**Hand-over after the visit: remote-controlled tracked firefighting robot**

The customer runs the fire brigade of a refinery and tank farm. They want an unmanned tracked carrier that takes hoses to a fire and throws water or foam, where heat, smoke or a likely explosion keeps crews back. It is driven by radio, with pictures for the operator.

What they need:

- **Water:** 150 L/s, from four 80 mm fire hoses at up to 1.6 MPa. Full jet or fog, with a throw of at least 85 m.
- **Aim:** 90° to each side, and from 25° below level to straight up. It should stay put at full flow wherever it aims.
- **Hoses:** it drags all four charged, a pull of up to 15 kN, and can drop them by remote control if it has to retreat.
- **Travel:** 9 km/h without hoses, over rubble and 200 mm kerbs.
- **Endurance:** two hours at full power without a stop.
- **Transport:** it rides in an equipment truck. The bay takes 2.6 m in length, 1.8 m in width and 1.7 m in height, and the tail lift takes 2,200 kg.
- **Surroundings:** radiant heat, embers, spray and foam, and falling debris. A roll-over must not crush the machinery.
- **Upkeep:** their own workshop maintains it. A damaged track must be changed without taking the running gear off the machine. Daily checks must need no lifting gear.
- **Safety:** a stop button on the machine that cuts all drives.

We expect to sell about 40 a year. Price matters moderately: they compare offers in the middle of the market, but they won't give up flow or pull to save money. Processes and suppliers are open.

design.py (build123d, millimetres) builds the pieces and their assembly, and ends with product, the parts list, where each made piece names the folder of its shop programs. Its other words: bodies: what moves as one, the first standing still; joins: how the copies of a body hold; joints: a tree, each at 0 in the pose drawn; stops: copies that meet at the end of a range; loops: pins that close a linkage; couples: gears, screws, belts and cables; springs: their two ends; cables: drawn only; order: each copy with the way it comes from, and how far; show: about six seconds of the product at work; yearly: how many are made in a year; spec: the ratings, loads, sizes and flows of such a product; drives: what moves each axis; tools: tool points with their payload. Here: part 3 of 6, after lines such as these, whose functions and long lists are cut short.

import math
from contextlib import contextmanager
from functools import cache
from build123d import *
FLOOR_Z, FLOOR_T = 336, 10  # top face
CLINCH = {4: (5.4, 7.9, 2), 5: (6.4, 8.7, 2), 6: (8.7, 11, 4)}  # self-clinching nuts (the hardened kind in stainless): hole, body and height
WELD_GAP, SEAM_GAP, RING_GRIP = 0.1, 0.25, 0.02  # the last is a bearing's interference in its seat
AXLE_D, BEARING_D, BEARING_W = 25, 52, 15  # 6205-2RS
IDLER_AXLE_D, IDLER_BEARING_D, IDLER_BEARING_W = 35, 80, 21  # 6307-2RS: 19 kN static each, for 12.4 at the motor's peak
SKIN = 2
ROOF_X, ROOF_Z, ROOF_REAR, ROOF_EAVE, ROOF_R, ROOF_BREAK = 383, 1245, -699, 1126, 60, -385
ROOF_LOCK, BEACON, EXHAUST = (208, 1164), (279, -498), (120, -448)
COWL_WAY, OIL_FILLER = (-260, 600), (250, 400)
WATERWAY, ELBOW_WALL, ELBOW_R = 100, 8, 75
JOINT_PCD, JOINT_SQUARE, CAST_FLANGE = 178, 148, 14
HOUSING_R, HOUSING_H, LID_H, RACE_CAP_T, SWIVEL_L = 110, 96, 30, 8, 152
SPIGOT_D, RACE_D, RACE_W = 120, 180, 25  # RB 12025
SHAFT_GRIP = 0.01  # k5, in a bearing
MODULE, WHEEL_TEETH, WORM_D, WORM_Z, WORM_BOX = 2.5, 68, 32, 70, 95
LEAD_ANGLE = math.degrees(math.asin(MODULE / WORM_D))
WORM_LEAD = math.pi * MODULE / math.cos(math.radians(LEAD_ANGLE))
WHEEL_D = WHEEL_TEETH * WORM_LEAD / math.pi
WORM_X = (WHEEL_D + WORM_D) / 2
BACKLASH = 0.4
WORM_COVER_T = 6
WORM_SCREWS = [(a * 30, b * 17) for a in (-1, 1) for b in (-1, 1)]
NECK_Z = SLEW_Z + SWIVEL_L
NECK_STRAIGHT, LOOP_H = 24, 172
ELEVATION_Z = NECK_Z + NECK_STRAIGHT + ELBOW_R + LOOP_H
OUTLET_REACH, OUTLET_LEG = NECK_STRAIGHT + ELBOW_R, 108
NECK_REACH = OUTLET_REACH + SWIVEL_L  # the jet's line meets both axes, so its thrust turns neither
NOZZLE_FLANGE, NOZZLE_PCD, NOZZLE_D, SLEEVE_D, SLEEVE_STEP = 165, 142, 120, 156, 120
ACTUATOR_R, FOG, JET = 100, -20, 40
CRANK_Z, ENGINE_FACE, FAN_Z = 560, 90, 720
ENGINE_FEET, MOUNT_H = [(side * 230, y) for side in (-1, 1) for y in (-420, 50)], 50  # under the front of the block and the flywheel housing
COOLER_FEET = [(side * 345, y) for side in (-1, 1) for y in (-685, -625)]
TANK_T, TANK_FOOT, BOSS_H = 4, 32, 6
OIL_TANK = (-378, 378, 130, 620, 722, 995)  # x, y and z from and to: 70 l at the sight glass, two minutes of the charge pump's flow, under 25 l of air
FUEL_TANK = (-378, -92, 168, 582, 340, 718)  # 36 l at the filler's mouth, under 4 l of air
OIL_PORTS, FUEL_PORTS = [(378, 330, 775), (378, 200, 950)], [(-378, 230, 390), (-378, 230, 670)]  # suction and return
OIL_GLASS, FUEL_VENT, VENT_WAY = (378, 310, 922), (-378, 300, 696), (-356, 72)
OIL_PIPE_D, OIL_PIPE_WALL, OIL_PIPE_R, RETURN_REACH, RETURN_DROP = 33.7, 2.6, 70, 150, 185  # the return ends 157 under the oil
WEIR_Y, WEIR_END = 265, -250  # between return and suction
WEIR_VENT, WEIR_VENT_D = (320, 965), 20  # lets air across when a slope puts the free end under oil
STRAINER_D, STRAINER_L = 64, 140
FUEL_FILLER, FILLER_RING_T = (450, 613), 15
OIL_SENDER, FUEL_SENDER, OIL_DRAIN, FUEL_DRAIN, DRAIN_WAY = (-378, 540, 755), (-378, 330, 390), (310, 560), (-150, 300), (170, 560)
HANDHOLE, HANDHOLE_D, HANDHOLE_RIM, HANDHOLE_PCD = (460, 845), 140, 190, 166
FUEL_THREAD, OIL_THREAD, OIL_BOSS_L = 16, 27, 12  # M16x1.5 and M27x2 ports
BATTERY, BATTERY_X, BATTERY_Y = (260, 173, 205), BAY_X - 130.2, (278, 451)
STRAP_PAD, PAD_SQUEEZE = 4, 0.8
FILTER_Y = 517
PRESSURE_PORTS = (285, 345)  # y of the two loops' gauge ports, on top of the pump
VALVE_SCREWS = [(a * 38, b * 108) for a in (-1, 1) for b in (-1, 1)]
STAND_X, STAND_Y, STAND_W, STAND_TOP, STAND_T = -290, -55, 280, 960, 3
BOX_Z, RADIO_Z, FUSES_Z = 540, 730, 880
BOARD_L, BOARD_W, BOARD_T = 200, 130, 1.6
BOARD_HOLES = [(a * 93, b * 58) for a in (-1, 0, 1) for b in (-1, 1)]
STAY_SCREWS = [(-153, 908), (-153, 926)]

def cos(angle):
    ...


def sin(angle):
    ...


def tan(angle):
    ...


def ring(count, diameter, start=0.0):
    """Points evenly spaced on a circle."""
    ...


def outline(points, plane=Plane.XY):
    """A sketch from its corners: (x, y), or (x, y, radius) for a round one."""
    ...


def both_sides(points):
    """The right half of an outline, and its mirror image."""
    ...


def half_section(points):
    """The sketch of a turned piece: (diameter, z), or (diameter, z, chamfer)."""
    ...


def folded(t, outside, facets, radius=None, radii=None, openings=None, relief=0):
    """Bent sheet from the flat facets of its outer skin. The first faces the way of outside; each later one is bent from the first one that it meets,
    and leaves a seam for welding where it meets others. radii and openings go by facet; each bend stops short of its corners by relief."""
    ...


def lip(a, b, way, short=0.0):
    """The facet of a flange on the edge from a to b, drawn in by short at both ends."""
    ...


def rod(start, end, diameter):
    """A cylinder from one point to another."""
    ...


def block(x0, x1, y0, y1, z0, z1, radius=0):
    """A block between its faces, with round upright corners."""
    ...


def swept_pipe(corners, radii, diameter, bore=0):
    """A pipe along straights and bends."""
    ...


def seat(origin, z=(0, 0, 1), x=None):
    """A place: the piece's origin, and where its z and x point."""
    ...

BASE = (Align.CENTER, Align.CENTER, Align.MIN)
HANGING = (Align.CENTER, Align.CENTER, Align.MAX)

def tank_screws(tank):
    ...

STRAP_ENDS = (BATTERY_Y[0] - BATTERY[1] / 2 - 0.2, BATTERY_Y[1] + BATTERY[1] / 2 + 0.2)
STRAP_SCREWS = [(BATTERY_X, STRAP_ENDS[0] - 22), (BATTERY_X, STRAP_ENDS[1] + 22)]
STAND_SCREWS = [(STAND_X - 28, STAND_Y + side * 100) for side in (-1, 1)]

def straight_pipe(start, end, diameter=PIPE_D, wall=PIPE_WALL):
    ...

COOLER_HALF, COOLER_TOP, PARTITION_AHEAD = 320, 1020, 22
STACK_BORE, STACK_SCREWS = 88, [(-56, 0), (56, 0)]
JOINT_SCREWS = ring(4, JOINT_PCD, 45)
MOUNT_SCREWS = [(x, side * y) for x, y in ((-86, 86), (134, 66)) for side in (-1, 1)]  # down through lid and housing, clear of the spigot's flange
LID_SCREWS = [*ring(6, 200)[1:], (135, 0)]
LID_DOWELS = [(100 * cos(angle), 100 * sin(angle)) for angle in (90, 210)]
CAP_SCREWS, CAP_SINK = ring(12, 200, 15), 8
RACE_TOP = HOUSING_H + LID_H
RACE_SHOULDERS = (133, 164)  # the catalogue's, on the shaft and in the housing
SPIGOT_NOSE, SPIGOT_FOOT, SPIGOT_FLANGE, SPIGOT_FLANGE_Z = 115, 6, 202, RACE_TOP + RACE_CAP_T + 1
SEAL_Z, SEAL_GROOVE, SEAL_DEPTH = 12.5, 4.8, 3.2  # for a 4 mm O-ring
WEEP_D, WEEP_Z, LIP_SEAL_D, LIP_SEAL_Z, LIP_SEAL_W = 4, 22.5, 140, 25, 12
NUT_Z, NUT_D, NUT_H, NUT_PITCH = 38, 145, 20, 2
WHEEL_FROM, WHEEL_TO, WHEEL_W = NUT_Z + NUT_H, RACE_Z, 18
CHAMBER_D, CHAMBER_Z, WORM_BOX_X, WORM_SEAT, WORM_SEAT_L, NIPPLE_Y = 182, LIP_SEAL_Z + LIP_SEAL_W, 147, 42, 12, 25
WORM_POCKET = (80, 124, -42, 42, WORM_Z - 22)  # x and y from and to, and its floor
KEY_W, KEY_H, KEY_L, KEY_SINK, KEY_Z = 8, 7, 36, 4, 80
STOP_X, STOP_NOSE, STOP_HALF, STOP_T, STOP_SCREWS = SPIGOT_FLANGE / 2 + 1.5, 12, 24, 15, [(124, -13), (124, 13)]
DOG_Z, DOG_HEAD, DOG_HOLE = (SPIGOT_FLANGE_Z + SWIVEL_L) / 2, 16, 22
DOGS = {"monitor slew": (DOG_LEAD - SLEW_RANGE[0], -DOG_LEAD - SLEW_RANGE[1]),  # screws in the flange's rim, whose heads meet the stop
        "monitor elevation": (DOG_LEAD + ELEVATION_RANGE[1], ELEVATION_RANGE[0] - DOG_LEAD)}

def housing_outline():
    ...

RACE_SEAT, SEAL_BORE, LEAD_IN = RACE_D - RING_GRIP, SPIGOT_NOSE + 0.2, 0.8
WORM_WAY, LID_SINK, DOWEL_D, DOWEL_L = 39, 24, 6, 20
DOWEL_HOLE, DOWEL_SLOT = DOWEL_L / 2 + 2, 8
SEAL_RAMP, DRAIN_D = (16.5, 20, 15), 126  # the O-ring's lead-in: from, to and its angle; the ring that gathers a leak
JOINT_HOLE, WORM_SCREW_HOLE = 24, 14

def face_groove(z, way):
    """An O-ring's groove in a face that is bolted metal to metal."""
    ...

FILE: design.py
def dowel_slot():
    """The second dowel's seat. It points at the first, so that it clocks the housing and leaves the distance between the two free."""
    first, second = map(Vector, LID_DOWELS)
    with BuildSketch(Plane(second + Vector(0, 0, HOUSING_H), x_dir=first - second, z_dir=(0, 0, 1))) as slot:
        SlotOverall(DOWEL_SLOT, DOWEL_D)
    return slot.sketch

def make_swivel_housing():
    """Water that passes the O-ring leaves by the weep hole; the lip seal keeps it from the gears."""
    start, end, angle = SEAL_RAMP
    worm_seat = Solid.revolve(half_section([(0, 0), (WORM_SEAT + 2 * LEAD_IN, 0), (WORM_SEAT, -LEAD_IN), (WORM_SEAT, -WORM_SEAT_L), (WORM_WAY, -WORM_SEAT_L), (WORM_WAY, 30 - WORM_BOX), (0, 30 - WORM_BOX)]), 360, Axis.Z)
    with BuildPart() as housing:
        extrude(housing_outline(), HOUSING_H)
        revolve(half_section([(0, 0), (WATERWAY, 0), (WATERWAY, SPIGOT_FOOT - 1), (SEAL_BORE, SPIGOT_FOOT - 1), (SEAL_BORE, start), (SEAL_BORE + 2 * (end - start) * tan(angle), end), (DRAIN_D, end),
                              (DRAIN_D, LIP_SEAL_Z), (LIP_SEAL_D, LIP_SEAL_Z), (LIP_SEAL_D, CHAMBER_Z, LEAD_IN), (CHAMBER_D, CHAMBER_Z), (CHAMBER_D, HOUSING_H), (0, HOUSING_H)]), Axis.Z, mode=Mode.SUBTRACT)
        add(block(*WORM_POCKET, HOUSING_H, 9), mode=Mode.SUBTRACT)
        for side in (-1, 1):
            at = lambda x, y, z: (WORM_X + x, side * y, WORM_Z + z)
            add([seat(at(0, WORM_BOX, 0), z=(0, side, 0)) * worm_seat, *(rod(at(x, WORM_BOX, z), at(x, WORM_BOX - WORM_SCREW_HOLE, z), 6) for x, z in WORM_SCREWS)], mode=Mode.SUBTRACT)
        add(rod((WORM_BOX_X, NIPPLE_Y, WORM_Z), (WORM_POCKET[1] - 1, NIPPLE_Y, WORM_Z), 5), mode=Mode.SUBTRACT)
        add(rod((WORM_BOX_X, NIPPLE_Y, WORM_Z), (WORM_BOX_X - 8, NIPPLE_Y, WORM_Z), 6), mode=Mode.SUBTRACT)  # grease nipple
        add(rod((0, -HOUSING_R, WEEP_Z), (0, 0, WEEP_Z), WEEP_D), mode=Mode.SUBTRACT)
        with Locations((*LID_DOWELS[0], HOUSING_H)):
            Hole(DOWEL_D / 2, DOWEL_HOLE)
        extrude(dowel_slot(), -DOWEL_HOLE, mode=Mode.SUBTRACT)
        with Locations(*MOUNT_SCREWS):
            Hole(13 / 2)
        with Locations(Plane.XY.rotated((180, 0, 0))):
            with Locations(*JOINT_SCREWS):
                Hole(10 / 2, JOINT_HOLE)
            with Locations(*LID_SCREWS):
                CounterBoreHole(9 / 2, 14.5 / 2, LID_SINK)
    return housing.part


def make_swivel_lid():
    shoulder = LID_H - RACE_W
    with BuildPart() as lid:
        extrude(housing_outline(), LID_H)
        revolve(half_section([(0, 0), (RACE_SHOULDERS[1], 0), (RACE_SHOULDERS[1], shoulder), (RACE_SEAT, shoulder), (RACE_SEAT, LID_H - LEAD_IN), (RACE_SEAT + 2 * LEAD_IN, LID_H), (0, LID_H)]), Axis.Z, mode=Mode.SUBTRACT)
        with Locations(*LID_SCREWS, *STOP_SCREWS):
            Hole(8 / 2)
        with Locations(*MOUNT_SCREWS):
            Hole(13 / 2)
        with Locations(Plane.XY.rotated((180, 0, 0))):
            with Locations(*CAP_SCREWS):
                CounterBoreHole(6.6 / 2, 11 / 2, CAP_SINK)
        add([rod((x, y, 0), (x, y, DOWEL_HOLE), DOWEL_D) for x, y in LID_DOWELS], mode=Mode.SUBTRACT)
    return lid.part


def make_race_cap():
    """The presser flange that clamps the bearing's outer ring on the lid's shoulder."""
    with BuildPart() as cap:
        with BuildSketch():
            Circle(HOUSING_R - 1)
            add(outline([(0, -STOP_HALF), (STOP_X + 40, -STOP_HALF, 5), (STOP_X + 40, STOP_HALF, 5), (0, STOP_HALF)]))
        extrude(amount=RACE_CAP_T)
        Hole(RACE_SHOULDERS[1] / 2)
        with Locations(*CAP_SCREWS):
            Hole(6 / 2)
        with Locations(*STOP_SCREWS):
            Hole(8.5 / 2)
    return cap.part


def make_swivel_stop():
    """Ends the swivel's travel both ways, and is the datum to which its absolute encoder is set."""
    half = [(STOP_X, STOP_NOSE), (STOP_X + 11, STOP_NOSE, 2), (STOP_X + 11, STOP_HALF, 3), (STOP_X + 34, STOP_HALF, 5)]
    with BuildPart() as stop:
        extrude(outline([*half, *((p[0], -p[1], *p[2:]) for p in reversed(half))]), STOP_T)
        with Locations(*STOP_SCREWS):
            Hole(8.5 / 2)
    return stop.part


def groove(diameter, floor, z, width):
    """The corners of a groove in a half section that runs upward."""
    return [(diameter, z - width / 2), (floor, z - width / 2), (floor, z + width / 2), (diameter, z + width / 2)]


def spigot_blank():
    """From its nose: the O-ring, the lip seal's track, M120x2 for the lock nut, and the seat of wheel and bearing."""
    journal = SPIGOT_D + SHAFT_GRIP
    with BuildPart() as blank:
        revolve(half_section([(WATERWAY, SPIGOT_FOOT), (SPIGOT_NOSE, SPIGOT_FOOT, 1.5), *groove(SPIGOT_NOSE, SEAL_BORE - 2 * SEAL_DEPTH, SEAL_Z, SEAL_GROOVE), (SPIGOT_NOSE, NUT_Z), (SPIGOT_D, NUT_Z, 1.2),
                              (SPIGOT_D, WHEEL_FROM + 4), (journal, WHEEL_FROM + 5), (journal, RACE_TOP), (RACE_SHOULDERS[0], RACE_TOP), (RACE_SHOULDERS[0], SPIGOT_FLANGE_Z),
                              (SPIGOT_FLANGE, SPIGOT_FLANGE_Z, 0.5), (SPIGOT_FLANGE, SWIVEL_L, 0.5), (WATERWAY, SWIVEL_L)]), Axis.Z)
    return blank.part


def dog_place(angle):
    return Rot(0, 0, angle) * seat((SPIGOT_FLANGE / 2, 0, DOG_Z), z=(1, 0, 0))


def make_spigot():
    with BuildPart() as spigot:
        add(spigot_blank())
        revolve(face_groove(SWIVEL_L, -1), Axis.Z, mode=Mode.SUBTRACT)
        with Locations(*JOINT_SCREWS):
            Hole(10 / 2)
        with Locations(*[dog_place(angle) for angles in DOGS.values() for angle in angles]):
            Hole(10 / 2, DOG_HOLE)
        with BuildSketch(Plane.YZ.offset(SPIGOT_D / 2 - KEY_SINK)):
            with Locations((0, KEY_Z)):
                SlotOverall(KEY_L, KEY_W, rotation=90)
        extrude(amount=KEY_H, mode=Mode.SUBTRACT)
    return spigot.part


def make_wheel_key():
    with BuildPart() as key:
        with BuildSketch():
            SlotOverall(KEY_L, KEY_W)
        extrude(amount=KEY_H)
    return key.part


WHEEL_HUB, WHEEL_FIT, WHEEL_RIM = RACE_SHOULDERS[0], SPIGOT_D + 0.1, WHEEL_D + 3 * MODULE
DEDENDUM, ROOT_ROUND = 1.4 * MODULE, 0.3 * MODULE  # the rounded root ends under the worm's tip
THROAT_R = WORM_D / 2 + DEDENDUM
KEYWAY_TO = SPIGOT_D / 2 + KEY_H - KEY_SINK + 0.3


def flank_point(z, height, side):
    """In the gap beside the tooth on +x, at z from the wheel's middle and at a height over the root, which wraps the worm; side 0 is the gap's middle."""
    pitch, pressure, rise = WHEEL_D / 2, math.atan(tan(20) / cos(LEAD_ANGLE)), THROAT_R - math.sqrt(THROAT_R ** 2 - z ** 2)
    radius = pitch - DEDENDUM + rise + height
    roll = lambda r: math.tan(a := math.acos(pitch * math.cos(pressure) / r)) - a
    half = (WORM_LEAD / 2 + BACKLASH - 2 * rise * math.tan(pressure)) / WHEEL_D + roll(radius) - roll(pitch)
    angle = math.pi / WHEEL_TEETH + z * tan(LEAD_ANGLE) / pitch + side * half
    return Vector(radius * math.cos(angle), radius * math.sin(angle), WORM_Z + z)


def tooth_gap(z):
    left, right = ([flank_point(z, height, side) for height in (ROOT_ROUND, 1.6 * MODULE, 3 * MODULE)] for side in (-1, 1))
    return Wire([Edge.make_three_point_arc(*left), Edge.make_line(left[-1], right[-1]), Edge.make_three_point_arc(*right[::-1]), Edge.make_three_point_arc(right[0], flank_point(z, 0, 0), left[0])])


def worm_wheel_blank():
    low, high = WORM_Z - WHEEL_W / 2, WORM_Z + WHEEL_W / 2
    radius = WORM_D / 2 - MODULE
    reach = math.sqrt(radius ** 2 - (WORM_X - WHEEL_RIM / 2) ** 2)
    with BuildPart() as blank:
        with BuildSketch(Plane.XZ):
            with BuildLine():
                Polyline([(d / 2, z) for d, z in ((WHEEL_RIM, WORM_Z + reach), (WHEEL_RIM, high), (WHEEL_HUB, high), (WHEEL_HUB, WHEEL_TO), (WHEEL_FIT, WHEEL_TO), (WHEEL_FIT, WHEEL_FROM), (NUT_D, WHEEL_FROM), (NUT_D, low),
                                                  (WHEEL_RIM, low), (WHEEL_RIM, WORM_Z - reach))])
                ThreePointArc((WHEEL_RIM / 2, WORM_Z - reach), (WORM_X - radius, WORM_Z), (WHEEL_RIM / 2, WORM_Z + reach))  # the throat
            make_face()
        revolve(axis=Axis.Z)
    return blank.part


def make_worm_wheel():
    """Throated: its flanks are hollow across the face and touch the worm along a line."""
    gap = Solid.make_loft([tooth_gap((WHEEL_W / 2 + 0.5) * k / 3) for k in range(-3, 4)])
    with BuildPart() as wheel:
        add(worm_wheel_blank())
        with PolarLocations(0, WHEEL_TEETH):
            add(gap, mode=Mode.SUBTRACT)
        add(block(0, KEYWAY_TO, -KEY_W / 2, KEY_W / 2, WHEEL_FROM, WHEEL_TO), mode=Mode.SUBTRACT)
    return wheel.part


WORM_TIP, WORM_ROOT, WORM_L, WORM_SHAFT, WORM_HEX = WORM_D + 2 * MODULE, WORM_D - 2.5 * MODULE, 50, 25, 17
GROOVE_FLOOR = WORM_LEAD / 2 - 2.5 * MODULE * tan(20)


WORM_END, WORM_HEX_L, TANG_W, TANG_DEPTH = WORM_BOX + 24, 12, 6, 9
WORM_JOURNAL = 20 + SHAFT_GRIP


def worm_blank(stock=0):
    """stock: what is left on the journals for grinding, a side."""
    seat_z, journal = WORM_BOX - WORM_SEAT_L, WORM_JOURNAL + 2 * stock
    with BuildPart() as blank:
        revolve(half_section([(0, -WORM_BOX), (journal, -WORM_BOX, 0.5 + stock), (journal, -seat_z), (WORM_SHAFT, -seat_z), (WORM_SHAFT, -WORM_L / 2), (WORM_TIP, -WORM_L / 2), (WORM_TIP, WORM_L / 2), (WORM_SHAFT, WORM_L / 2),
                              (WORM_SHAFT, seat_z), (journal, seat_z), (journal, WORM_END, 0.5 + stock), (0, WORM_END)]), Axis.Z)
    return blank.part


def make_worm():
    mouth = GROOVE_FLOOR / 2 + (WORM_TIP + 1 - WORM_ROOT) / 2 * tan(20)
    section = outline([(WORM_ROOT / 2, -GROOVE_FLOOR / 2), (WORM_TIP / 2 + 0.5, -mouth), (WORM_TIP / 2 + 0.5, mouth), (WORM_ROOT / 2, GROOVE_FLOOR / 2)], Plane.XZ)
    turn = Solid.sweep(section, Wire([Edge.make_helix(WORM_LEAD, WORM_LEAD, WORM_D / 2)]), is_frenet=True)
    with BuildPart() as worm:
        add(worm_blank())
        for k in range(-4, 4):
            add(Pos(0, 0, k * WORM_LEAD) * turn, mode=Mode.SUBTRACT, clean=False)
        add(block(-11, 11, -TANG_W / 2, TANG_W / 2, -WORM_BOX, TANG_DEPTH - WORM_BOX), mode=Mode.SUBTRACT, clean=False)  # for the motor's tang
        with BuildSketch(Plane.XY.offset(WORM_END)):
            Circle(12)
            RegularPolygon(WORM_HEX / 2, 6, major_radius=False, rotation=0, mode=Mode.SUBTRACT)
        extrude(amount=-WORM_HEX_L, mode=Mode.SUBTRACT, clean=False)
    return worm.part


def make_worm_cover():
    with BuildPart() as cover:
        add(block(-38, 38, -25, 25, 0, WORM_COVER_T, 6))
        Hole(30 / 2)
        with Locations(*WORM_SCREWS):
            Hole(6.6 / 2)
    return cover.part


def make_worm_cap():
    """Guards and seals the hexagon by which the worm is wound by hand."""
    with BuildPart() as cap:
        revolve(half_section([(25, 1), (30.4, 1, 0.8), (30.4, WORM_COVER_T), (34, WORM_COVER_T), (34, 28, 2), (0, 28), (0, 26), (25, 26)]), Axis.Z)
    return cap.part


def make_gear_motor():
    with BuildPart() as motor:
        add([block(-38, 38, -25, 25, 0, 6, 6), rod((0, 0, 0), (0, 0, 62), 56), rod((0, 0, 62), (0, 0, 150), 54), rod((0, 0, 150), (0, 0, 168), 46)])
        add([rod((0, 0, 0), (0, 0, 2), 30), rod((0, 0, 0), (0, 0, 40), 14.1)], mode=Mode.SUBTRACT)
        add([rod((x, y, 0), (x, y, 6), 6.6) for x, y in WORM_SCREWS], mode=Mode.SUBTRACT)
    return motor.part


def make_gear_motor_shaft():
    with BuildPart() as shaft:
        add([rod((0, 0, 0.2), (0, 0, 39.9), 14), block(-6, 6, -2.97, 2.97, -8.5, 1)])
    return shaft.part


def plain_ring(bore, outside, width):
    with BuildPart() as piece:
        Cylinder(outside / 2, width, align=BASE)
        Hole(bore / 2)
    return piece.part


def make_race_inner_ring():
    return plain_ring(SPIGOT_D, 148.6, RACE_W)


def make_race_outer_ring():
    return plain_ring(148.8, RACE_D, RACE_W)


def make_worm_bearing_inner_ring():
    return plain_ring(20, 27, WORM_SEAT_L)


def make_worm_bearing_outer_ring():
    return plain_ring(27.4, WORM_SEAT, WORM_SEAT_L)


def make_wheel_bearing_inner_ring():
    return plain_ring(AXLE_D, 33.6, BEARING_W)


def make_wheel_bearing_outer_ring():
    return plain_ring(34, BEARING_D, BEARING_W)


def idler_bearing_core(play):
    with BuildPart() as core:
        add(plain_ring(IDLER_AXLE_D, 49.6 + play, IDLER_BEARING_W))
        with Locations((0, 0, IDLER_BEARING_W / 2)):
            Torus((IDLER_AXLE_D + IDLER_BEARING_D) / 4, (13.5 + play) / 2)
    return core.part


def make_idler_bearing_inner_ring():
    return idler_bearing_core(0)


def make_idler_bearing_outer_ring():
    with BuildPart() as outer:
        add(plain_ring(IDLER_AXLE_D, IDLER_BEARING_D, IDLER_BEARING_W))
        add(idler_bearing_core(0.2), mode=Mode.SUBTRACT)
    return outer.part


def make_spigot_nut():
    """Clamps the wheel and the bearing's inner ring against the spigot's shoulder."""
    with BuildPart() as nut:
        add(plain_ring(SPIGOT_D, NUT_D, NUT_H))
        with PolarLocations(NUT_D / 2, 4):
            Box(10, 12, NUT_H, align=BASE, mode=Mode.SUBTRACT)
    return nut.part


def make_lip_seal():
    with BuildPart() as seal:
        revolve(half_section([(SPIGOT_NOSE, 2), (SPIGOT_NOSE + 6, 2), (SPIGOT_NOSE + 6, LIP_SEAL_W - 3), (LIP_SEAL_D - 6, LIP_SEAL_W - 3), (LIP_SEAL_D - 6, 0), (LIP_SEAL_D + 0.3, 0, 1), (LIP_SEAL_D + 0.3, LIP_SEAL_W),
                              (SPIGOT_NOSE + 2, LIP_SEAL_W), (SPIGOT_NOSE - 1, 4)]), Axis.Z)
    return seal.part


def o_ring(bore, cord):
    with BuildPart() as seal:
        Torus((bore + cord) / 2, cord / 2)
    return seal.part


def make_swivel_seal():
    return o_ring(108, 4)


def make_joint_seal():
    return o_ring(113, 4)


def make_dowel():
    with BuildPart() as pin:
        revolve(half_section([(0, 0), (DOWEL_D, 0, 0.5), (DOWEL_D, DOWEL_L, 0.5), (0, DOWEL_L)]), Axis.Z)
    return pin.part


ELBOW_D = WATERWAY + 2 * ELBOW_WALL
LOOP_X = NECK_REACH + 20 + ELBOW_R
GOOSENECK = [(0, 0, 0), (0, 0, NECK_STRAIGHT + ELBOW_R), (LOOP_X, 0, NECK_STRAIGHT + ELBOW_R), (LOOP_X, 0, ELEVATION_Z - NECK_Z), (NECK_REACH, 0, ELEVATION_Z - NECK_Z)]
GOOSENECK_RADII = [0, ELBOW_R, ELBOW_R, ELBOW_R, 0]
GOOSENECK_OUTLET = Plane(GOOSENECK[-1], x_dir=(0, 0, 1), z_dir=(1, 0, 0))
OUTLET = [(0, 0, 0), (0, 0, OUTLET_REACH), (OUTLET_LEG, 0, OUTLET_REACH)]
OUTLET_MOUTH = Plane(OUTLET[-1], x_dir=(0, 0, 1), z_dir=(-1, 0, 0))


def flange_outline():
    half = JOINT_SQUARE / 2
    return outline([(half + 2, 0), (half, half, 14), (-half, half, 14), (-half - 2, 0), (-half, -half, 14), (half, -half, 14)])


def cast_flange():
    """A square flange on z = 0, with draft both ways from the parting, y = 0."""
    half = JOINT_SQUARE / 2
    with BuildPart() as flange:
        extrude(flange_outline(), 20)
        extrude(outline([(-half, 0), (half, 0), (half, CAST_FLANGE + 1.6), (0, CAST_FLANGE + 4), (-half, CAST_FLANGE + 1.6)], Plane.YZ), JOINT_SQUARE, both=True, mode=Mode.INTERSECT)
        revolve(half_section([(0, 5), (ELBOW_D + 14, 5), (ELBOW_D + 14, CAST_FLANGE), (ELBOW_D - 4, CAST_FLANGE + 9), (0, CAST_FLANGE + 9)]), Axis.Z)
    return flange.part


SPOT_D, SPOT_H, SPOTS = 70, 6, ring(4, 225, 45)  # the screws' seats behind a flange


def flange_holes():
    return [*(rod((x, y, 0), (x, y, 20), 11) for x, y in JOINT_SCREWS), *(rod((x, y, CAST_FLANGE), (x, y, CAST_FLANGE + SPOT_H), SPOT_D) for x, y in SPOTS)]


def gooseneck_body():
    with BuildPart() as body:
        add([swept_pipe(GOOSENECK, GOOSENECK_RADII, ELBOW_D), cast_flange(), GOOSENECK_OUTLET * cast_flange()])
    return body.part


def make_gooseneck():
    with BuildPart() as neck:
        add(gooseneck_body())
        add(swept_pipe(GOOSENECK, GOOSENECK_RADII, WATERWAY), mode=Mode.SUBTRACT)
        add([plane * hole for plane in (Plane.XY, GOOSENECK_OUTLET) for hole in flange_holes()], mode=Mode.SUBTRACT)
        add(GOOSENECK_OUTLET * Solid.revolve(face_groove(0, 1), 360, Axis.Z), mode=Mode.SUBTRACT)
    return neck.part


def outlet_body():
    mouth = Solid.revolve(half_section([(0, 0), (NOZZLE_FLANGE, 0), (NOZZLE_FLANGE, 18), (ELBOW_D + 12, 20), (ELBOW_D - 4, 28), (0, 28)]), 360, Axis.Z)
    with BuildPart() as body:
        add([swept_pipe(OUTLET, [ELBOW_R] * 3, ELBOW_D), cast_flange(), OUTLET_MOUTH * mouth])
    return body.part


def make_outlet_elbow():
    with BuildPart() as elbow:
        add(outlet_body())
        add(swept_pipe(OUTLET, [ELBOW_R] * 3, WATERWAY), mode=Mode.SUBTRACT)
        add([*flange_holes(), *(OUTLET_MOUTH * rod((x, y, 0), (x, y, 21), 10) for x, y in ring(4, NOZZLE_PCD, 45))], mode=Mode.SUBTRACT)
    return elbow.part


# ---- Nozzle: z along the jet, the actuator at +x
NOZZLE_FLANGE_T, NOZZLE_L, SPIDER_D, SPIDER_T, NOZZLE_SEAL_Z = 12, 165, 112, 20, 140
BODY_D = NOZZLE_D - 0.5  # the sleeve rides on two bands, and its metal never touches the body's
BAND_SEAT, BAND_T, BAND_W, BANDS_Z = 116.85, 1.5, 9.5, (97, 155)  # 0.09 of play is left after anodising
SLEEVE_FROM, SLEEVE_TO, SKIRT_D = 50, 196, 132
FOG_TEETH, FOG_GAP, FOG_DEPTH, FOG_ANGLE = 36, 6, 10, 55  # the sheet leaves the throat at this angle to the axis, and the gaps' floors follow it
BAFFLE_D, BAFFLE_KNEE, BAFFLE_Z, LIP_W = 98, 56, 175, 6
YOKE_T, YOKE_SCREWS, BRACKET_T = 6, [(72 * cos(angle), 72 * sin(angle)) for angle in (-35, 35)], 6


def make_nozzle_body():
    rear, front = (groove(BODY_D, BAND_SEAT, z, BAND_W + 0.2) for z in BANDS_Z)
    with BuildPart() as body:
        revolve(half_section([(SPIDER_D + 0.3, 0), (NOZZLE_FLANGE, 0, 0.5), (NOZZLE_FLANGE, NOZZLE_FLANGE_T, 0.5), (BODY_D, NOZZLE_FLANGE_T), *rear, *groove(BODY_D, NOZZLE_D - 2 * SEAL_DEPTH, NOZZLE_SEAL_Z, SEAL_GROOVE), *front,
                              (BODY_D, NOZZLE_L, 1.5), (WATERWAY + 2 * LIP_W, NOZZLE_L), (WATERWAY, NOZZLE_L - LIP_W / tan(FOG_ANGLE)), (WATERWAY, SPIDER_T), (SPIDER_D + 0.3, SPIDER_T)]), Axis.Z)
        with Locations(*ring(4, NOZZLE_PCD, 45)):
            Hole(11 / 2)
    return body.part


def make_guide_band():
    """Split, so that it springs into its groove. At a friction of 0.1 the two take a third of the actuator's push."""
    with BuildPart() as band:
        Cylinder(BAND_SEAT / 2 + BAND_T, BAND_W)
        Hole(BAND_SEAT / 2)
        Box(2, NOZZLE_D, BAND_W, align=(Align.CENTER, Align.MIN, Align.CENTER), mode=Mode.SUBTRACT)
    return band.part


def make_baffle_screw():
    return socket_screw(10, 40)


def make_baffle_spider():
    with BuildPart() as spider:
        with BuildSketch():
            Circle(SPIDER_D / 2)
            Circle(WATERWAY / 2 - 1, mode=Mode.SUBTRACT)
            Circle(13)
            with PolarLocations(31, 4):
                Rectangle(42, 8)
            Circle(11 / 2, mode=Mode.SUBTRACT)
        extrude(amount=SPIDER_T)
    return spider.part


def make_baffle():
    """Leaves a throat of 3550 mm2 at the body's lip: 150 l a second at 0.9 MPa and 42 m a second, from 1.6 MPa at the inlets."""
    with BuildPart() as baffle:
        revolve(half_section([(10, SPIDER_T), (24, SPIDER_T), (24, 135), (BAFFLE_KNEE, BAFFLE_Z - (BAFFLE_D - BAFFLE_KNEE) / 2 / tan(FOG_ANGLE)), (BAFFLE_D, BAFFLE_Z), (BAFFLE_D, 180),
                              (76, 203), (0, 203), (0, SPIDER_T + 26), (10, SPIDER_T + 26)]), Axis.Z)
    return baffle.part


def sleeve_blank():
    with BuildPart() as blank:
        revolve(half_section([(NOZZLE_D, SLEEVE_FROM + 2.5), (NOZZLE_D + 1.8, SLEEVE_FROM), (SKIRT_D, SLEEVE_FROM, 1), *groove(SKIRT_D, SKIRT_D - 3, 66, 4), *groove(SKIRT_D, SKIRT_D - 3, 96, 4), (SKIRT_D, SLEEVE_STEP),
                              (SLEEVE_D, SLEEVE_STEP, 1), *groove(SLEEVE_D, SLEEVE_D - 3, 149, 22), (SLEEVE_D, SLEEVE_TO, 1.5), (NOZZLE_D, SLEEVE_TO)]), Axis.Z)
    return blank.part


def make_pattern_sleeve():
    """Run out, its plain bore reaches 46 past the baffle's rim and gathers the sheet into a jet; drawn back, its teeth stand 8 deep in the sheet and break it into a fog of 110 degrees."""
    floor = Plane((NOZZLE_D / 2, 0, SLEEVE_TO - FOG_DEPTH), x_dir=(-cos(FOG_ANGLE), 0, sin(FOG_ANGLE)), z_dir=(sin(FOG_ANGLE), 0, cos(FOG_ANGLE)))
    with BuildPart() as gap:
        with BuildSketch(floor):
            SlotOverall(3 * FOG_DEPTH, FOG_GAP, align=(Align.MIN, Align.CENTER))
        extrude(amount=2 * FOG_DEPTH, both=True)
    with BuildPart() as sleeve:
        add(sleeve_blank())
        with PolarLocations(0, FOG_TEETH):
            add(gap.part, mode=Mode.SUBTRACT)
        add([rod((x, y, SLEEVE_STEP), (x, y, SLEEVE_STEP + 13), 5) for x, y in YOKE_SCREWS], mode=Mode.SUBTRACT)
    return sleeve.part


def nozzle_ear(inner, holes, hole, eye, thickness):
    """A plate that lies against the nozzle and reaches out to the actuator."""
    x, y = holes[0][0], abs(holes[0][1])
    with BuildPart() as ear:
        with BuildSketch():
            add(outline([(x - 18, -y - 11), (x + 10, -y - 11, 8), (ACTUATOR_R + 18, -16, 12), (ACTUATOR_R + 18, 16, 12), (x + 10, y + 11, 8), (x - 18, y + 11)]))
            Circle(inner / 2, mode=Mode.SUBTRACT)
            with Locations(*holes):
                Circle(hole / 2, mode=Mode.SUBTRACT)
            with Locations((ACTUATOR_R, 0)):
                Circle(eye / 2, mode=Mode.SUBTRACT)
        extrude(amount=thickness)
    return ear.part


def make_sleeve_yoke():
    return nozzle_ear(SKIRT_D + 0.4, YOKE_SCREWS, 5.5, 9, YOKE_T)


def make_actuator_bracket():
    return nozzle_ear(NOZZLE_D + 1, ring(4, NOZZLE_PCD, -45)[:2], 11, 19.5, BRACKET_T)


ACTUATOR_FOOT, ACTUATOR_H, ACTUATOR_TAIL = NOZZLE_FLANGE_T + BRACKET_T, 70, 45


def make_pattern_actuator():
    with BuildPart() as case:
        add([rod((0, 0, -ACTUATOR_TAIL), (0, 0, 0), 18), rod((0, 0, -12), (0, 0, 0), 19), block(-18, 18, -18, 18, 0, ACTUATOR_H, 6), rod((32, -34, 34), (32, 34, 34), 50), rod((32, -40, 34), (32, 40, 34), 24)])
        add(rod((0, 0, 4 - ACTUATOR_TAIL), (0, 0, ACTUATOR_H), 14.1), mode=Mode.SUBTRACT)
    return case.part


def make_pattern_rod():
    shoulder = SLEEVE_STEP - YOKE_T - ACTUATOR_FOOT
    with BuildPart() as ram:
        revolve(half_section([(0, 4 - ACTUATOR_TAIL - FOG), (14, 4 - ACTUATOR_TAIL - FOG), (14, shoulder), (8, shoulder), (8, shoulder + 16, 0.6), (0, shoulder + 16)]), Axis.Z)
    return ram.part


# ================================================================ Engine bay
PUMP_SCREWS = [(-73, 0), (73, 0)]  # SAE B
GAUGE_PORTS = [((0, -85, y - ENGINE_FACE), (0, -71, y - ENGINE_FACE)) for y in PRESSURE_PORTS]  # M16x1.5, each behind its loop's shuttle valve


def make_engine():
    """A four-cylinder turbo diesel; the origin is on the crank, in the pump plate's face."""
    foot = FLOOR_Z + MOUNT_H - CRANK_Z
    fan = FAN_Z - CRANK_Z
    along = lambda x, z, y0, y1, d: rod((x, y0, z), (x, y1, z), d)
    with BuildPart() as engine:
        add([block(-130, 130, -610, -90, -110, 220, 20), block(-115, 115, -560, -130, -205, -109, 25), block(-105, 105, -600, -100, 219, 320, 15), block(-72, 72, -585, -115, 319, 385, 25),
             along(0, 0, -91, -14, 404), along(0, 0, -15, 0, 390),  # SAE 4 housing and pump plate
             along(0, 0, -640, -609, 150), along(0, fan, -700, -609, 110), along(-165, 170, -620, -480, 130), along(180, 20, -270, -90, 105),  # pulley, fan hub, alternator, starter
             along(135, 270, -570, -130, 70), along(-130, 280, -450, -130, 60), along(185, 320, -400, -270, 130), block(-195, -120, -400, -220, 70, 200, 10), rod((-120, -330, 0), (-225, -330, 0), 90)])
        add([block(min(x * 0.5, x * 1.15), max(x * 0.5, x * 1.15), y - ENGINE_FACE - 35, y - ENGINE_FACE + 35, foot, foot + 12) for x, y in ENGINE_FEET])
        add([block(min(x * 0.5, x * 0.72), max(x * 0.5, x * 0.72), y - ENGINE_FACE - 35, y - ENGINE_FACE + 35, foot, -60) for x, y in ENGINE_FEET])
        blade = Pos(0, -682, 0) * (Rot(0, 0, 22) * block(-42, 42, -2, 2, 45, 205))
        add([Pos(0, 0, fan) * (Rot(0, 360 * k / 7, 0) * blade) for k in range(7)])
        add([rod((x, y - ENGINE_FACE, foot), (x, y - ENGINE_FACE, foot + 12), 13.5) for x, y in ENGINE_FEET], mode=Mode.SUBTRACT)
        add([along(0, 0, -12, 0, 101.6), *(along(x, z, -28, 0, 12) for x, z in PUMP_SCREWS)], mode=Mode.SUBTRACT)
    return engine.part


SILENCER_Z, TAIL_D, TAIL_TOP = 1095, 56, ROOF_Z + 77
COLLAR_H, CLAMP_Z, CLAMP_W, CLAMP_EAR, FLAP_PIVOT, FLAP_OPEN = 18, -28, 18, -39, (42, 8), 60  # the cap's from the tail pipe's mouth


def make_silencer():
    x, y = EXHAUST
    with BuildPart() as silencer:
        add([rod((-70, y, SILENCER_Z), (340, y, SILENCER_Z), 160), rod((x, y, SILENCER_Z), (x, y, TAIL_TOP), TAIL_D), block(-40, 40, y - 25, y + 25, CRANK_Z + 385, SILENCER_Z),
             swept_pipe([(185, ENGINE_FACE - 400, CRANK_Z + 320), (185, y, CRANK_Z + 320), (185, y, SILENCER_Z)], [0, 70, 0], 60)])
        add(rod((x, y, SILENCER_Z + 90), (x, y, TAIL_TOP), TAIL_D - 4), mode=Mode.SUBTRACT)
    return silencer.part


def make_air_cleaner():
    with BuildPart() as cleaner:
        add([rod((-220, -600, 1085), (-220, -350, 1085), 170), rod((-220, -350, 1085), (-220, -322, 1085), 120), rod((-220, -500, 1085), (-330, -500, 1085), 64),
             swept_pipe([(-130, ENGINE_FACE - 450, CRANK_Z + 280), (-130, -425, CRANK_Z + 280), (-220, -425, 1085)], [0, 45, 0], 48)])
    return cleaner.part


def make_stack_collar():
    """The tail pipe passes through it unbroken, with 16 of room all round for the engine's 12 of sway."""
    with BuildPart() as collar:
        with BuildSketch():
            SlotCenterToCenter(2 * STACK_SCREWS[1][0], 18)
        extrude(amount=SKIN)
        Cylinder(STACK_BORE / 2 + SKIN, COLLAR_H, align=BASE)
        Hole(STACK_BORE / 2)
        with Locations(*STACK_SCREWS):
            Hole(5.5 / 2)
    return collar.part


def make_stack_gaiter():
    """A slack fold of cloth that shuts the collar round the tail pipe."""
    fold, top = (STACK_BORE + TAIL_D) / 2, COLLAR_H
    with BuildPart() as gaiter:
        revolve(half_section([(TAIL_D, top + 4), (TAIL_D, top - 4), (fold, 2), (STACK_BORE, top - 6), (STACK_BORE, top), (STACK_BORE - 4, top), (STACK_BORE - 4, top - 5), (fold, 5), (TAIL_D + 4, top - 3), (TAIL_D + 4, top + 4)]), Axis.Z)
    return gaiter.part


def make_rain_cap_clamp():
    """A slit band on the tail pipe, with the fork and pin on which the flap swings."""
    y, z = FLAP_PIVOT
    low, high = CLAMP_Z - CLAMP_W / 2, CLAMP_Z + CLAMP_W / 2
    with BuildPart() as clamp:
        add([rod((0, 0, low), (0, 0, high), TAIL_D + 4), block(-4, 4, CLAMP_EAR - 8, 0, low, high), rod((-7, y, z), (7, y, z), 5)])
        for x in (-4, 2):
            extrude(outline([(0, low), (y + 5, low, 8), (y + 5, z + 5, 5), (y - 5, z + 5, 5), (y - 5, high), (0, high)], Plane.YZ.offset(x)), 2)
        Hole(TAIL_D / 2)
        add([block(-1.5, 1.5, CLAMP_EAR - 8, 0, low, high), rod((-4, CLAMP_EAR, CLAMP_Z), (4, CLAMP_EAR, CLAMP_Z), 5.5)], mode=Mode.SUBTRACT)
    return clamp.part


def make_rain_cap():
    """The flap on its arm, whose tail partly balances it: 200 Pa in the pipe lift it."""
    y, z = FLAP_PIVOT
    with BuildPart() as cap:
        Cylinder(70 / 2, 1.5, align=BASE)
        extrude(outline([(-10, 1.5), (y + 16, 1.5), (y + 16, -14), (85, -14, 4), (85, 22, 4), (-10, 22, 8)], Plane.YZ), 1.5, both=True)
        add(rod((-2, y, z), (2, y, z), 5.2), mode=Mode.SUBTRACT)
    return cap.part


ECU = (-168, -130, -122, -22, 560, 740)  # x, y and z from and to


def make_engine_controller():
    """Governs the common rail: it takes the speed that is asked for, and gives speed, load, coolant heat and oil pressure, by CAN (SAE J1939)."""
    x0, x1, y0, y1, z0, z1 = ECU
    with BuildPart() as unit:
        add([block(*ECU, 4), *(block(x0 - 6, x0, y - 2, y + 2, z0 + 20, z1 - 20) for y in range(y0 + 14, y1 - 10, 12))])
    return unit.part


def make_engine_mount():
    with BuildPart() as mount:
        revolve(half_section([(0, -25), (12, -25), (12, 0), (70, 0), (70, 4), (62, MOUNT_H / 2), (70, MOUNT_H - 4), (70, MOUNT_H), (12, MOUNT_H), (12, MOUNT_H - 18), (0, MOUNT_H - 18)]), Axis.Z)
    return mount.part


def make_drive_pump():
    """Two closed-loop sections, and a charge pump with its filter behind them; z runs forward from its flange, and y down."""
    with BuildPart() as pump:
        with BuildSketch():
            SlotOverall(178, 60)
            Circle(62)
        extrude(amount=16)
        add([rod((0, 0, -9.5), (0, 0, 0), 101.55), rod((0, 0, 15), (0, 0, 70), 110), block(-55, 55, -85, 85, 69, 215, 20), block(-55, 55, -85, 85, 235, 385, 20), rod((0, 0, 214), (0, 0, 236), 100), block(-45, 45, -50, 50, 384, 470, 15)])
        add(rod((0, 49, FILTER_Y - ENGINE_FACE), (0, 170, FILTER_Y - ENGINE_FACE), 76))
        add([shape for z in (140, 310) for shape in (block(-40, 40, -125, -84, z - 35, z + 35), rod((-85, -105, z), (85, -105, z), 36))])
        add([rod((x, y, 0), (x, y, 16), 14) for x, y in PUMP_SCREWS], mode=Mode.SUBTRACT)
        add([rod(*port, FUEL_THREAD) for port in GAUGE_PORTS], mode=Mode.SUBTRACT)
    return pump.part


COOLANT = [((250, -585, 940), (255, -440, 745), (130, -440, 745)), ((-250, -590, 480), (-255, -430, 545), (-130, -430, 545))]  # each hose from the radiator to the engine


def stub_end(start, corner):
    return Vector(start) + (Vector(corner) - Vector(start)).normalized() * 55


def make_cooler():
    """Radiator and oil cooler side by side, with the fan's shroud; the cap lies clear of the cross tube."""
    with BuildPart() as cooler:
        add([block(-COOLER_HALF, COOLER_HALF, -700, -625, FLOOR_Z + 5, COOLER_TOP, 6), block(-290, 290, -626, -570, FAN_Z - 270, FAN_Z + 270, 12), block(-362, 362, -700, -610, FLOOR_Z, FLOOR_Z + 6), block(150, 250, -630, -575, 989, 1020, 6)])
        add([rod((200, -602, 1019), (200, -602, 1045), 44), *(rod(start, stub_end(start, corner), 30) for start, corner, _ in COOLANT)])
        add(rod((0, -625, FAN_Z), (0, -570, FAN_Z), 440), mode=Mode.SUBTRACT)
        add([block(-295, 295, -701, -692, z, z + 14) for z in range(410, 970, 28)], mode=Mode.SUBTRACT)
        add([rod((x, y, FLOOR_Z), (x, y, FLOOR_Z + 6), 9) for x, y in COOLER_FEET], mode=Mode.SUBTRACT)
    return cooler.part


def make_valve_block():
    with BuildPart() as valves:
        add([block(-50, 50, -120, 120, 0, 10), block(-50, 50, -94, 94, 9, 120), *(rod((x, y, 119), (x, y, 185), 36) for x in (-24, 24) for y in (-62, 0, 62))])
        with Locations(*VALVE_SCREWS):
            Hole(9 / 2)
    return valves.part

def tank_end(tank, arch=None):
    """A tank's end runs on down to a foot on the floor, which points along y."""
    x0, x1, _, y1, z0, z1 = tank
    half, sole = (x1 - x0) / 2, FLOOR_Z + TANK_T
    with BuildPart() as end:
        add(folded(TANK_T, (0, 1, 0), [lip((-half, 0, sole), (half, 0, sole), (0, 0, z1 - sole)), lip((-half, 0, sole), (half, 0, sole), (0, TANK_FOOT, 0))]))
        add([rod((x - (x0 + x1) / 2, y - y1, FLOOR_Z), (x - (x0 + x1) / 2, y - y1, sole), 9) for x, y in tank_screws(tank) if y > y1], mode=Mode.SUBTRACT)
        if arch:
            extrude(outline(both_sides([(arch, FLOOR_Z - 1), (arch, z0 - 22, 40)]), Plane.XZ), 2 * TANK_FOOT, both=True, mode=Mode.SUBTRACT)
    return end.part


def tank_shell(tank):
    """The outer faces of what is welded in between a tank's ends."""
    x0, x1, y0, y1, z0, z1 = tank
    return x0 + TANK_T, x1 - TANK_T, y0 + TANK_T + WELD_GAP, y1 - TANK_T - WELD_GAP, z0, z1


def tank_trough(tank, ports, thread, sender, drain, sides):
    x0, x1, y0, y1, z0, z1 = tank_shell(tank)
    with BuildPart() as trough:
        add(folded(TANK_T, (0, 0, -1), [lip((x0, y0, z0), (x0, y1, z0), (x1 - x0, 0, 0)), *(lip((x, y0, z0), (x, y1, z0), (0, 0, z1 - TANK_T - WELD_GAP - z0)) for x in (x0, x1)[:sides])]))
        add([rod((x - 10, y, z), (x + 10, y, z), size + 8.5) for (x, y, z), size in (*((port, thread) for port in ports), (sender, FUEL_THREAD))], mode=Mode.SUBTRACT)
        add(rod((*drain, z0), (*drain, z0 + TANK_T), FUEL_THREAD + 8.5), mode=Mode.SUBTRACT)
    return trough.part


FILLER_SCREWS = [(a * 29.5, b * 17) for a in (-1, 1) for b in (-1, 1)]


def filler_holes(place):
    return [place * rod((x, y, 0), (x, y, -TANK_T), d) for x, y, d in ((0, 0, 45), *((*point, 5.5) for point in FILLER_SCREWS))]


def make_filler_ring():
    """Welded all round inside a tank, so that the filler's screws end in blind holes."""
    with BuildPart() as pad:
        Cylinder(82 / 2, FILLER_RING_T, align=HANGING)
        Hole(45 / 2)
        with Locations(*FILLER_SCREWS):
            Hole(5 / 2, 11)
    return pad.part


OIL_FILLER_AT, FUEL_FILLER_AT = Pos(*OIL_FILLER, OIL_TANK[5]), seat((FUEL_TANK[0] + TANK_T, *FUEL_FILLER), z=(-1, 0, 0), x=(0, 1, 0))


def make_oil_tank_end():
    return tank_end(OIL_TANK, 300)


LEG, LEG_WALL, LEG_X, LEG_FOOT = 30, 3, 351, FLOOR_Z + 14
HANDHOLE_AT = seat((OIL_TANK[1] - TANK_T, *HANDHOLE), z=(1, 0, 0), x=(0, 1, 0))
HANDHOLE_SCREWS = ring(6, HANDHOLE_PCD)


def make_oil_tank_leg():
    """A square tube welded behind each leg of the ends and under the trough: 3 g of braking bends it with 100 MPa."""
    with BuildPart() as leg:
        with BuildSketch():
            RectangleRounded(LEG, LEG, 2 * LEG_WALL)
            RectangleRounded(LEG - 2 * LEG_WALL, LEG - 2 * LEG_WALL, LEG_WALL, mode=Mode.SUBTRACT)
        extrude(amount=OIL_TANK[4] - LEG_FOOT)
    return leg.part


def make_oil_tank_trough():
    with BuildPart() as trough:
        add(tank_trough(OIL_TANK, [*OIL_PORTS, OIL_GLASS], OIL_THREAD, OIL_SENDER, OIL_DRAIN, 2))
        add([HANDHOLE_AT * rod((x, y, 0), (x, y, -TANK_T), d) for x, y, d in ((0, 0, HANDHOLE_D), *((*point, 6.6) for point in HANDHOLE_SCREWS))], mode=Mode.SUBTRACT)
    return trough.part


RETURN_PIPE = [(0, 0, 0), (-RETURN_REACH, 0, 0), (-RETURN_REACH, 0, -RETURN_DROP)]
SUCTION_L = OIL_TANK[1] - TANK_T - 2 * OIL_BOSS_L - BOSS_H - STRAINER_L / 2


def make_return_pipe():
    """Leads the returning oil down under the level, so that it takes in no air."""
    with BuildPart() as pipe:
        add(swept_pipe(RETURN_PIPE, [OIL_PIPE_R] * 3, OIL_PIPE_D, OIL_PIPE_D - 2 * OIL_PIPE_WALL))
    return pipe.part


def make_suction_pipe():
    """Holds the strainer in the middle of the tank, where no slope bares it."""
    return straight_pipe(0, SUCTION_L, OIL_PIPE_D, OIL_PIPE_WALL)


def make_oil_tank_weir():
    """The oil goes round its free end, 0.8 m from the return to the strainer, and sheds its air on the way. It ties the top to the bottom against the breather's pressure."""
    wall, bottom, top = OIL_TANK[1] - 2 * TANK_T, OIL_TANK[4] + TANK_T, OIL_TANK[5] - TANK_T - WELD_GAP
    with BuildPart() as weir:
        extrude(outline([(WEIR_END, bottom), (wall - 6, bottom), (wall, bottom + 6), (wall, top), (WEIR_END, top)]), TANK_T / 2, both=True)
        with Locations(WEIR_VENT):
            Hole(WEIR_VENT_D / 2)
    return weir.part


def make_suction_strainer():
    with BuildPart() as strainer:
        revolve(half_section([(0, -16), (OIL_THREAD, -16, 1), (OIL_THREAD, 14), (STRAINER_D, 14, 2), (STRAINER_D, STRAINER_L, 2), (0, STRAINER_L)]), Axis.Z)
        add(hexagon(36, 0, 14))
        with Locations(Plane.XY.offset(-16).rotated((180, 0, 0))):
            Hole(20 / 2, STRAINER_L)
    return strainer.part


def make_sight_glass():
    with BuildPart() as glass:
        add([rod((0, 0, -12), (0, 0, 0), OIL_THREAD), hexagon(32, 0, 8), rod((0, 0, 8), (0, 0, 10), 22)])
    return glass.part


def make_handhole_ring():
    """Welded all round inside the oil tank, so that the cover's screws end in blind holes."""
    with BuildPart() as pad:
        Cylinder(HANDHOLE_RIM / 2, FILLER_RING_T, align=HANGING)
        Hole(HANDHOLE_D / 2)
        with Locations(*HANDHOLE_SCREWS):
            Hole(6 / 2, 11.5)
    return pad.part


HANDHOLE_COVER_T = 8


def make_handhole_cover():
    with BuildPart() as cover:
        Cylinder(HANDHOLE_RIM / 2, HANDHOLE_COVER_T, align=BASE)
        with Locations(*HANDHOLE_SCREWS):
            Hole(6.6 / 2)
    return cover.part


def port_fitting(*shapes):
    """A fitting on an M16x1.5 stud and its hexagon."""
    with BuildPart() as fitting:
        add([rod((0, 0, -10), (0, 0, 0), FUEL_THREAD), hexagon(22, 0, 8), *shapes])
    return fitting.part


def make_drain_plug():
    return port_fitting()


SENDER_L, COCK_L = 40, 55


def make_level_sender():
    return port_fitting(rod((0, 0, 8), (0, 0, SENDER_L), 20))


def make_pressure_sensor():
    return port_fitting(rod((0, 0, 8), (0, 0, SENDER_L), 19))


VENT_TAIL = (36, 0, 26)  # where its hose starts


def make_vent_valve():
    """Stands upright, along x; its ball shuts the vent if the robot overturns."""
    z = VENT_TAIL[2]
    return port_fitting(rod((0, 0, 8), (0, 0, z), 14), rod((-14, 0, z), (22, 0, z), 24), rod((22, 0, z), VENT_TAIL, 8))


def make_drain_cock():
    return port_fitting(rod((0, 0, 8), (0, 0, 36), 22), rod((0, 0, 36), (0, 0, COCK_L), 10), rod((0, 0, 22), (20, 0, 22), 8), block(18, 22, -20, 20, 17, 27))


def make_oil_tank_top():
    x0, x1, y0, y1, _, z1 = tank_shell(OIL_TANK)
    with BuildPart() as top:
        add(block(x0, x1, y0, y1, z1 - TANK_T, z1))
        add(filler_holes(OIL_FILLER_AT), mode=Mode.SUBTRACT)
    return top.part


def make_fuel_tank_end():
    return tank_end(FUEL_TANK)


def make_fuel_tank_trough():
    with BuildPart() as trough:
        add(tank_trough(FUEL_TANK, [*FUEL_PORTS, FUEL_VENT], FUEL_THREAD, FUEL_SENDER, FUEL_DRAIN, 1))
        add(filler_holes(FUEL_FILLER_AT), mode=Mode.SUBTRACT)
    return trough.part


def make_fuel_tank_top():
    x0, x1, y0, y1, z0, z1 = tank_shell(FUEL_TANK)
    with BuildPart() as top:
        add(folded(TANK_T, (0, 0, 1), [lip((x1, y0, z1), (x1, y1, z1), way) for way in ((x0 - x1, 0, 0), (0, 0, z0 + TANK_T + WELD_GAP - z1))]))
    return top.part


def make_tank_filler():
    with BuildPart() as filler:
        revolve(half_section([(40, 0), (82, 0), (82, 4), (46, 4), (46, 56), (54, 56), (54, 80, 4), (0, 80), (0, 60), (40, 60)]), Axis.Z)
        with Locations(*FILLER_SCREWS):
            Hole(5.5 / 2)
    return filler.part


def make_fuel_filler():
    """Its neck turns up, along -y, to a mouth below the vent, so that the tank can't be filled without room to swell."""
    with BuildPart() as filler:
        add([plain_ring(40, 82, 4), swept_pipe([(0, 0, 4), (0, 0, 60), (0, -62, 60)], [0, 40, 0], 46, 40), rod((0, -62, 60), (0, -84, 60), 54)])
        add([rod((x, y, 0), (x, y, 4), 5.5) for x, y in FILLER_SCREWS], mode=Mode.SUBTRACT)
    return filler.part


OIL_ELBOW = (32, 0, 42)  # where its hose starts


def make_oil_elbow():
    with BuildPart() as elbow:
        add([hexagon(32, 0, 16), rod((0, 0, -16), (0, 0, 0), OIL_THREAD), swept_pipe([(0, 0, 15), (0, 0, OIL_ELBOW[2]), OIL_ELBOW], [0, 18, 0], 24)])
    return elbow.part


BATTERY_POSTS = [(side * 100, 55) for side in (-1, 1)]


def make_battery():
    length, width, height = BATTERY
    with BuildPart() as battery:
        add([block(-length / 2, length / 2, -width / 2, width / 2, 0, height, 8), *(rod((x, y, height), (x, y, height + 18), 18) for x, y in BATTERY_POSTS)])
    return battery.part


STRAP_UNDER = BATTERY[2] + STRAP_PAD - PAD_SQUEEZE


def make_strap_pad():
    with BuildPart() as pad:
        add(block(-25, 25, STRAP_ENDS[0] + 10, STRAP_ENDS[1] - 10, -STRAP_PAD, 0, 3))
    return pad.part


def make_battery_strap():
    rear, front, top = STRAP_ENDS[0] - SKIN, STRAP_ENDS[1] + SKIN, STRAP_UNDER + SKIN
    across = lambda y, z: ((-25, y, z), (25, y, z))
    with BuildPart() as strap:
        add(folded(SKIN, (0, 0, 1), [lip(*across(rear, top), (0, front - rear, 0)), *(lip(*across(y, top), (0, 0, SKIN - top)) for y in (rear, front)),
                                     *(lip(*across(y, SKIN), (0, way * 30, 0)) for y, way in ((rear, -1), (front, 1)))]))
        add([rod((0, y, 0), (0, y, SKIN), 9) for _, y in STRAP_SCREWS], mode=Mode.SUBTRACT)
    return strap.part


BOX_FIXINGS = [(a * 110, b * 96) for a in (-1, 1) for b in (-1, 1)]  # on lugs, outside the seal
BOX_LID_SCREWS = [(a * 120, b * 75) for a in (-1, 1) for b in (-1, 1)]
UNIT_FIXINGS = [(side * 100, 0) for side in (-1, 1)]
BOX_H, BOARD_Z, CONNECTOR_L = 70, 12, 28
CONNECTORS = {plug: (38 * (column - 2.5), z) for column, pair in enumerate((("J5", "J1"), ("J10", "J2"), ("J11", "J12"), ("J3", "J4"), ("J9", "J6"), ("J7", "J8")))
              for plug, z in zip(pair, (24, 53))}  # one for each loom, in the lower wall
STAND_UNITS = (("Control box", BOX_Z, BOX_FIXINGS), ("Radio unit", RADIO_Z, UNIT_FIXINGS), ("Fuse box", FUSES_Z, UNIT_FIXINGS))


def make_electrics_stand():
    """z is up, and the face for the boxes looks toward -x."""
    w, top = STAND_W / 2, STAND_TOP - FLOOR_Z
    with BuildPart() as stand:
        add(folded(STAND_T, (-1, 0, 0), [[(0, -w, STAND_T), (0, w, STAND_T), (0, w, top), (0, -w, top)], lip((0, -w, STAND_T), (0, w, STAND_T), (-48, 0, 0), 8), *(lip((0, side * w, 12), (0, side * w, top), (20, 0, 0)) for side in (-1, 1))]))
        add([rod((x - STAND_X, y - STAND_Y, 0), (x - STAND_X, y - STAND_Y, STAND_T), 9) for x, y in STAND_SCREWS], mode=Mode.SUBTRACT)
        add([rod((0, y, z + up - FLOOR_Z), (STAND_T, y, z + up - FLOOR_Z), CLINCH[5][0]) for _, z, holes in STAND_UNITS for y, up in holes], mode=Mode.SUBTRACT)
        add([rod((0, y - STAND_Y, z - FLOOR_Z), (STAND_T, y - STAND_Y, z - FLOOR_Z), 7) for y, z in STAY_SCREWS], mode=Mode.SUBTRACT)
    return stand.part


def make_control_box():
    with BuildPart() as box:
        add([block(-130, 130, -85, 85, 0, BOX_H, 8), *(block(x - 10, x + 10, -106, 106, 0, 4, 5) for x, _ in BOX_FIXINGS[::2])])
        add(block(-126, 126, -81, 81, 4, BOX_H, 4), mode=Mode.SUBTRACT)
        add([*(rod((x, y, 3), (x, y, BOX_H), 15) for x, y in BOX_LID_SCREWS), *(rod((x, y, 3), (x, y, BOARD_Z), 7) for x, y in BOARD_HOLES)])
        add([*(rod((x, y, BOX_H - 14), (x, y, BOX_H), 5) for x, y in BOX_LID_SCREWS), *(rod((x, y, BOARD_Z - 9), (x, y, BOARD_Z), 3) for x, y in BOARD_HOLES),
             *(rod((x, y, 0), (x, y, 4), 5.5) for x, y in BOX_FIXINGS), *(rod((x, -86, z), (x, -80, z), 20) for x, z in CONNECTORS.values())], mode=Mode.SUBTRACT)
    return box.part


def make_control_box_lid():
    with BuildPart() as lid:
        add(block(-130, 130, -85, 85, BOX_H, BOX_H + 4, 8))
        with Locations(*BOX_LID_SCREWS):
            Hole(5.5 / 2)
    return lid.part


def make_box_connector():
    """A sealed socket with its loom's plug in it; a pigtail leads from it to the board."""
    with BuildPart() as connector:
        revolve(half_section([(0, -8), (20, -8), (20, 0), (25, 0), (25, 4), (21, 4), (21, 7), (25, 7), (25, 20, 1), (17, 20), (15, CONNECTOR_L), (0, CONNECTOR_L)]), Axis.Z)
    return connector.part


def make_control_board():
    with BuildPart() as board:
        add(block(-BOARD_L / 2, BOARD_L / 2, -BOARD_W / 2, BOARD_W / 2, 0, BOARD_T))
        with Locations(*BOARD_HOLES):
            Hole(3.2 / 2)
    return board.part


def eared_box(height):
    with BuildPart() as unit:
        add([block(-110, 110, -20, 20, 0, 4, 5), block(-88, 88, -52, 52, 0, height, 8)])
        with Locations(*UNIT_FIXINGS):
            Hole(5.5 / 2)
    return unit.part


def make_radio_unit():
    with BuildPart() as unit:
        add([eared_box(50), *(block(x - 2, x + 2, -46, 46, 49, 60) for x in range(-72, 73, 16))])
    return unit.part


def make_fuse_box():
    with BuildPart() as unit:
        add([eared_box(55), rod((50, 0, 54), (50, 0, 64), 52), block(44, 56, -24, 24, 63, 80, 3)])  # with the isolator's handle
    return unit.part


# ================================================================ Standard fasteners
WASHERS = {10: (10.5, 20, 2), 12: (13, 24, 2.5)}  # bore, outside and thickness


def screw_shank(d, length):
    return Solid.revolve(half_section([(0, -length), (d, -length, min(0.12 * d, 0.6)), (d, 0), (0, 0)]), 360, Axis.Z)


def hexagon(across_flats, z0, z1):
    return Solid.extrude(outline(ring(6, across_flats / cos(30)), Plane.XY.offset(z0)), (0, 0, z1 - z0))


def socket_screw(d, length):
    head, key = {3: (5.5, 2.5), 5: (8.5, 4), 6: (10, 5), 8: (13, 6), 10: (16, 8), 12: (18, 10)}[d]
    with BuildPart() as screw:
        revolve(half_section([(0, 0), (head, 0), (head, d, 0.1 * d), (0, d)]), Axis.Z)
        add(screw_shank(d, length))
        add(hexagon(key, 0.45 * d, d), mode=Mode.SUBTRACT)
    return screw.part


def button_screw(d, length):
    head, height, key = {3: (5.7, 1.65, 2), 4: (7.6, 2.2, 2.5), 5: (9.5, 2.75, 3), 6: (10.5, 3.3, 4), 10: (17.5, 5.5, 6)}[d]
    with BuildPart() as screw:
        revolve(half_section([(0, 0), (head, 0), (head, 0.15 * height), (0.9 * head, 0.4 * height), (0.5 * head, height), (0, height)]), Axis.Z)
        add(screw_shank(d, length))
        add(hexagon(key, 0.4 * height, height), mode=Mode.SUBTRACT)
    return screw.part


def hex_bolt(d, length):
    across_flats, height = {8: (13, 5.3), 10: (16, 6.4), 12: (18, 7.5), 16: (24, 10)}[d]
    with BuildPart() as bolt:
        add([hexagon(across_flats, 0, height), screw_shank(d, length)])
    return bolt.part


def hexagon_nut(d, across_flats, height):
    with BuildPart() as nut:
        add(hexagon(across_flats, 0, height))
        Hole(d / 2)
    return nut.part


def clinch_nut(d):
    hole, body, height = CLINCH[d]
    with BuildPart() as nut:
        revolve(half_section([(d, -0.9), (hole, -0.9), (hole, 0), (body, 0), (body, height), (d, height)]), Axis.Z)
    return nut.part


def grease_nipple(d):
    with BuildPart() as nipple:
        revolve(half_section([(0, -5.5), (d, -5.5), (d, 0), (4.5, 0), (4.5, 6.5), (6.5, 7.5), (6.5, 9), (4, 10.5), (0, 10.5)]), Axis.Z)
        add(hexagon(d + 1, 0, 3))
    return nipple.part


def make_pivot_nipple():
    return grease_nipple(10)


def make_swivel_nipple():
    return grease_nipple(6)
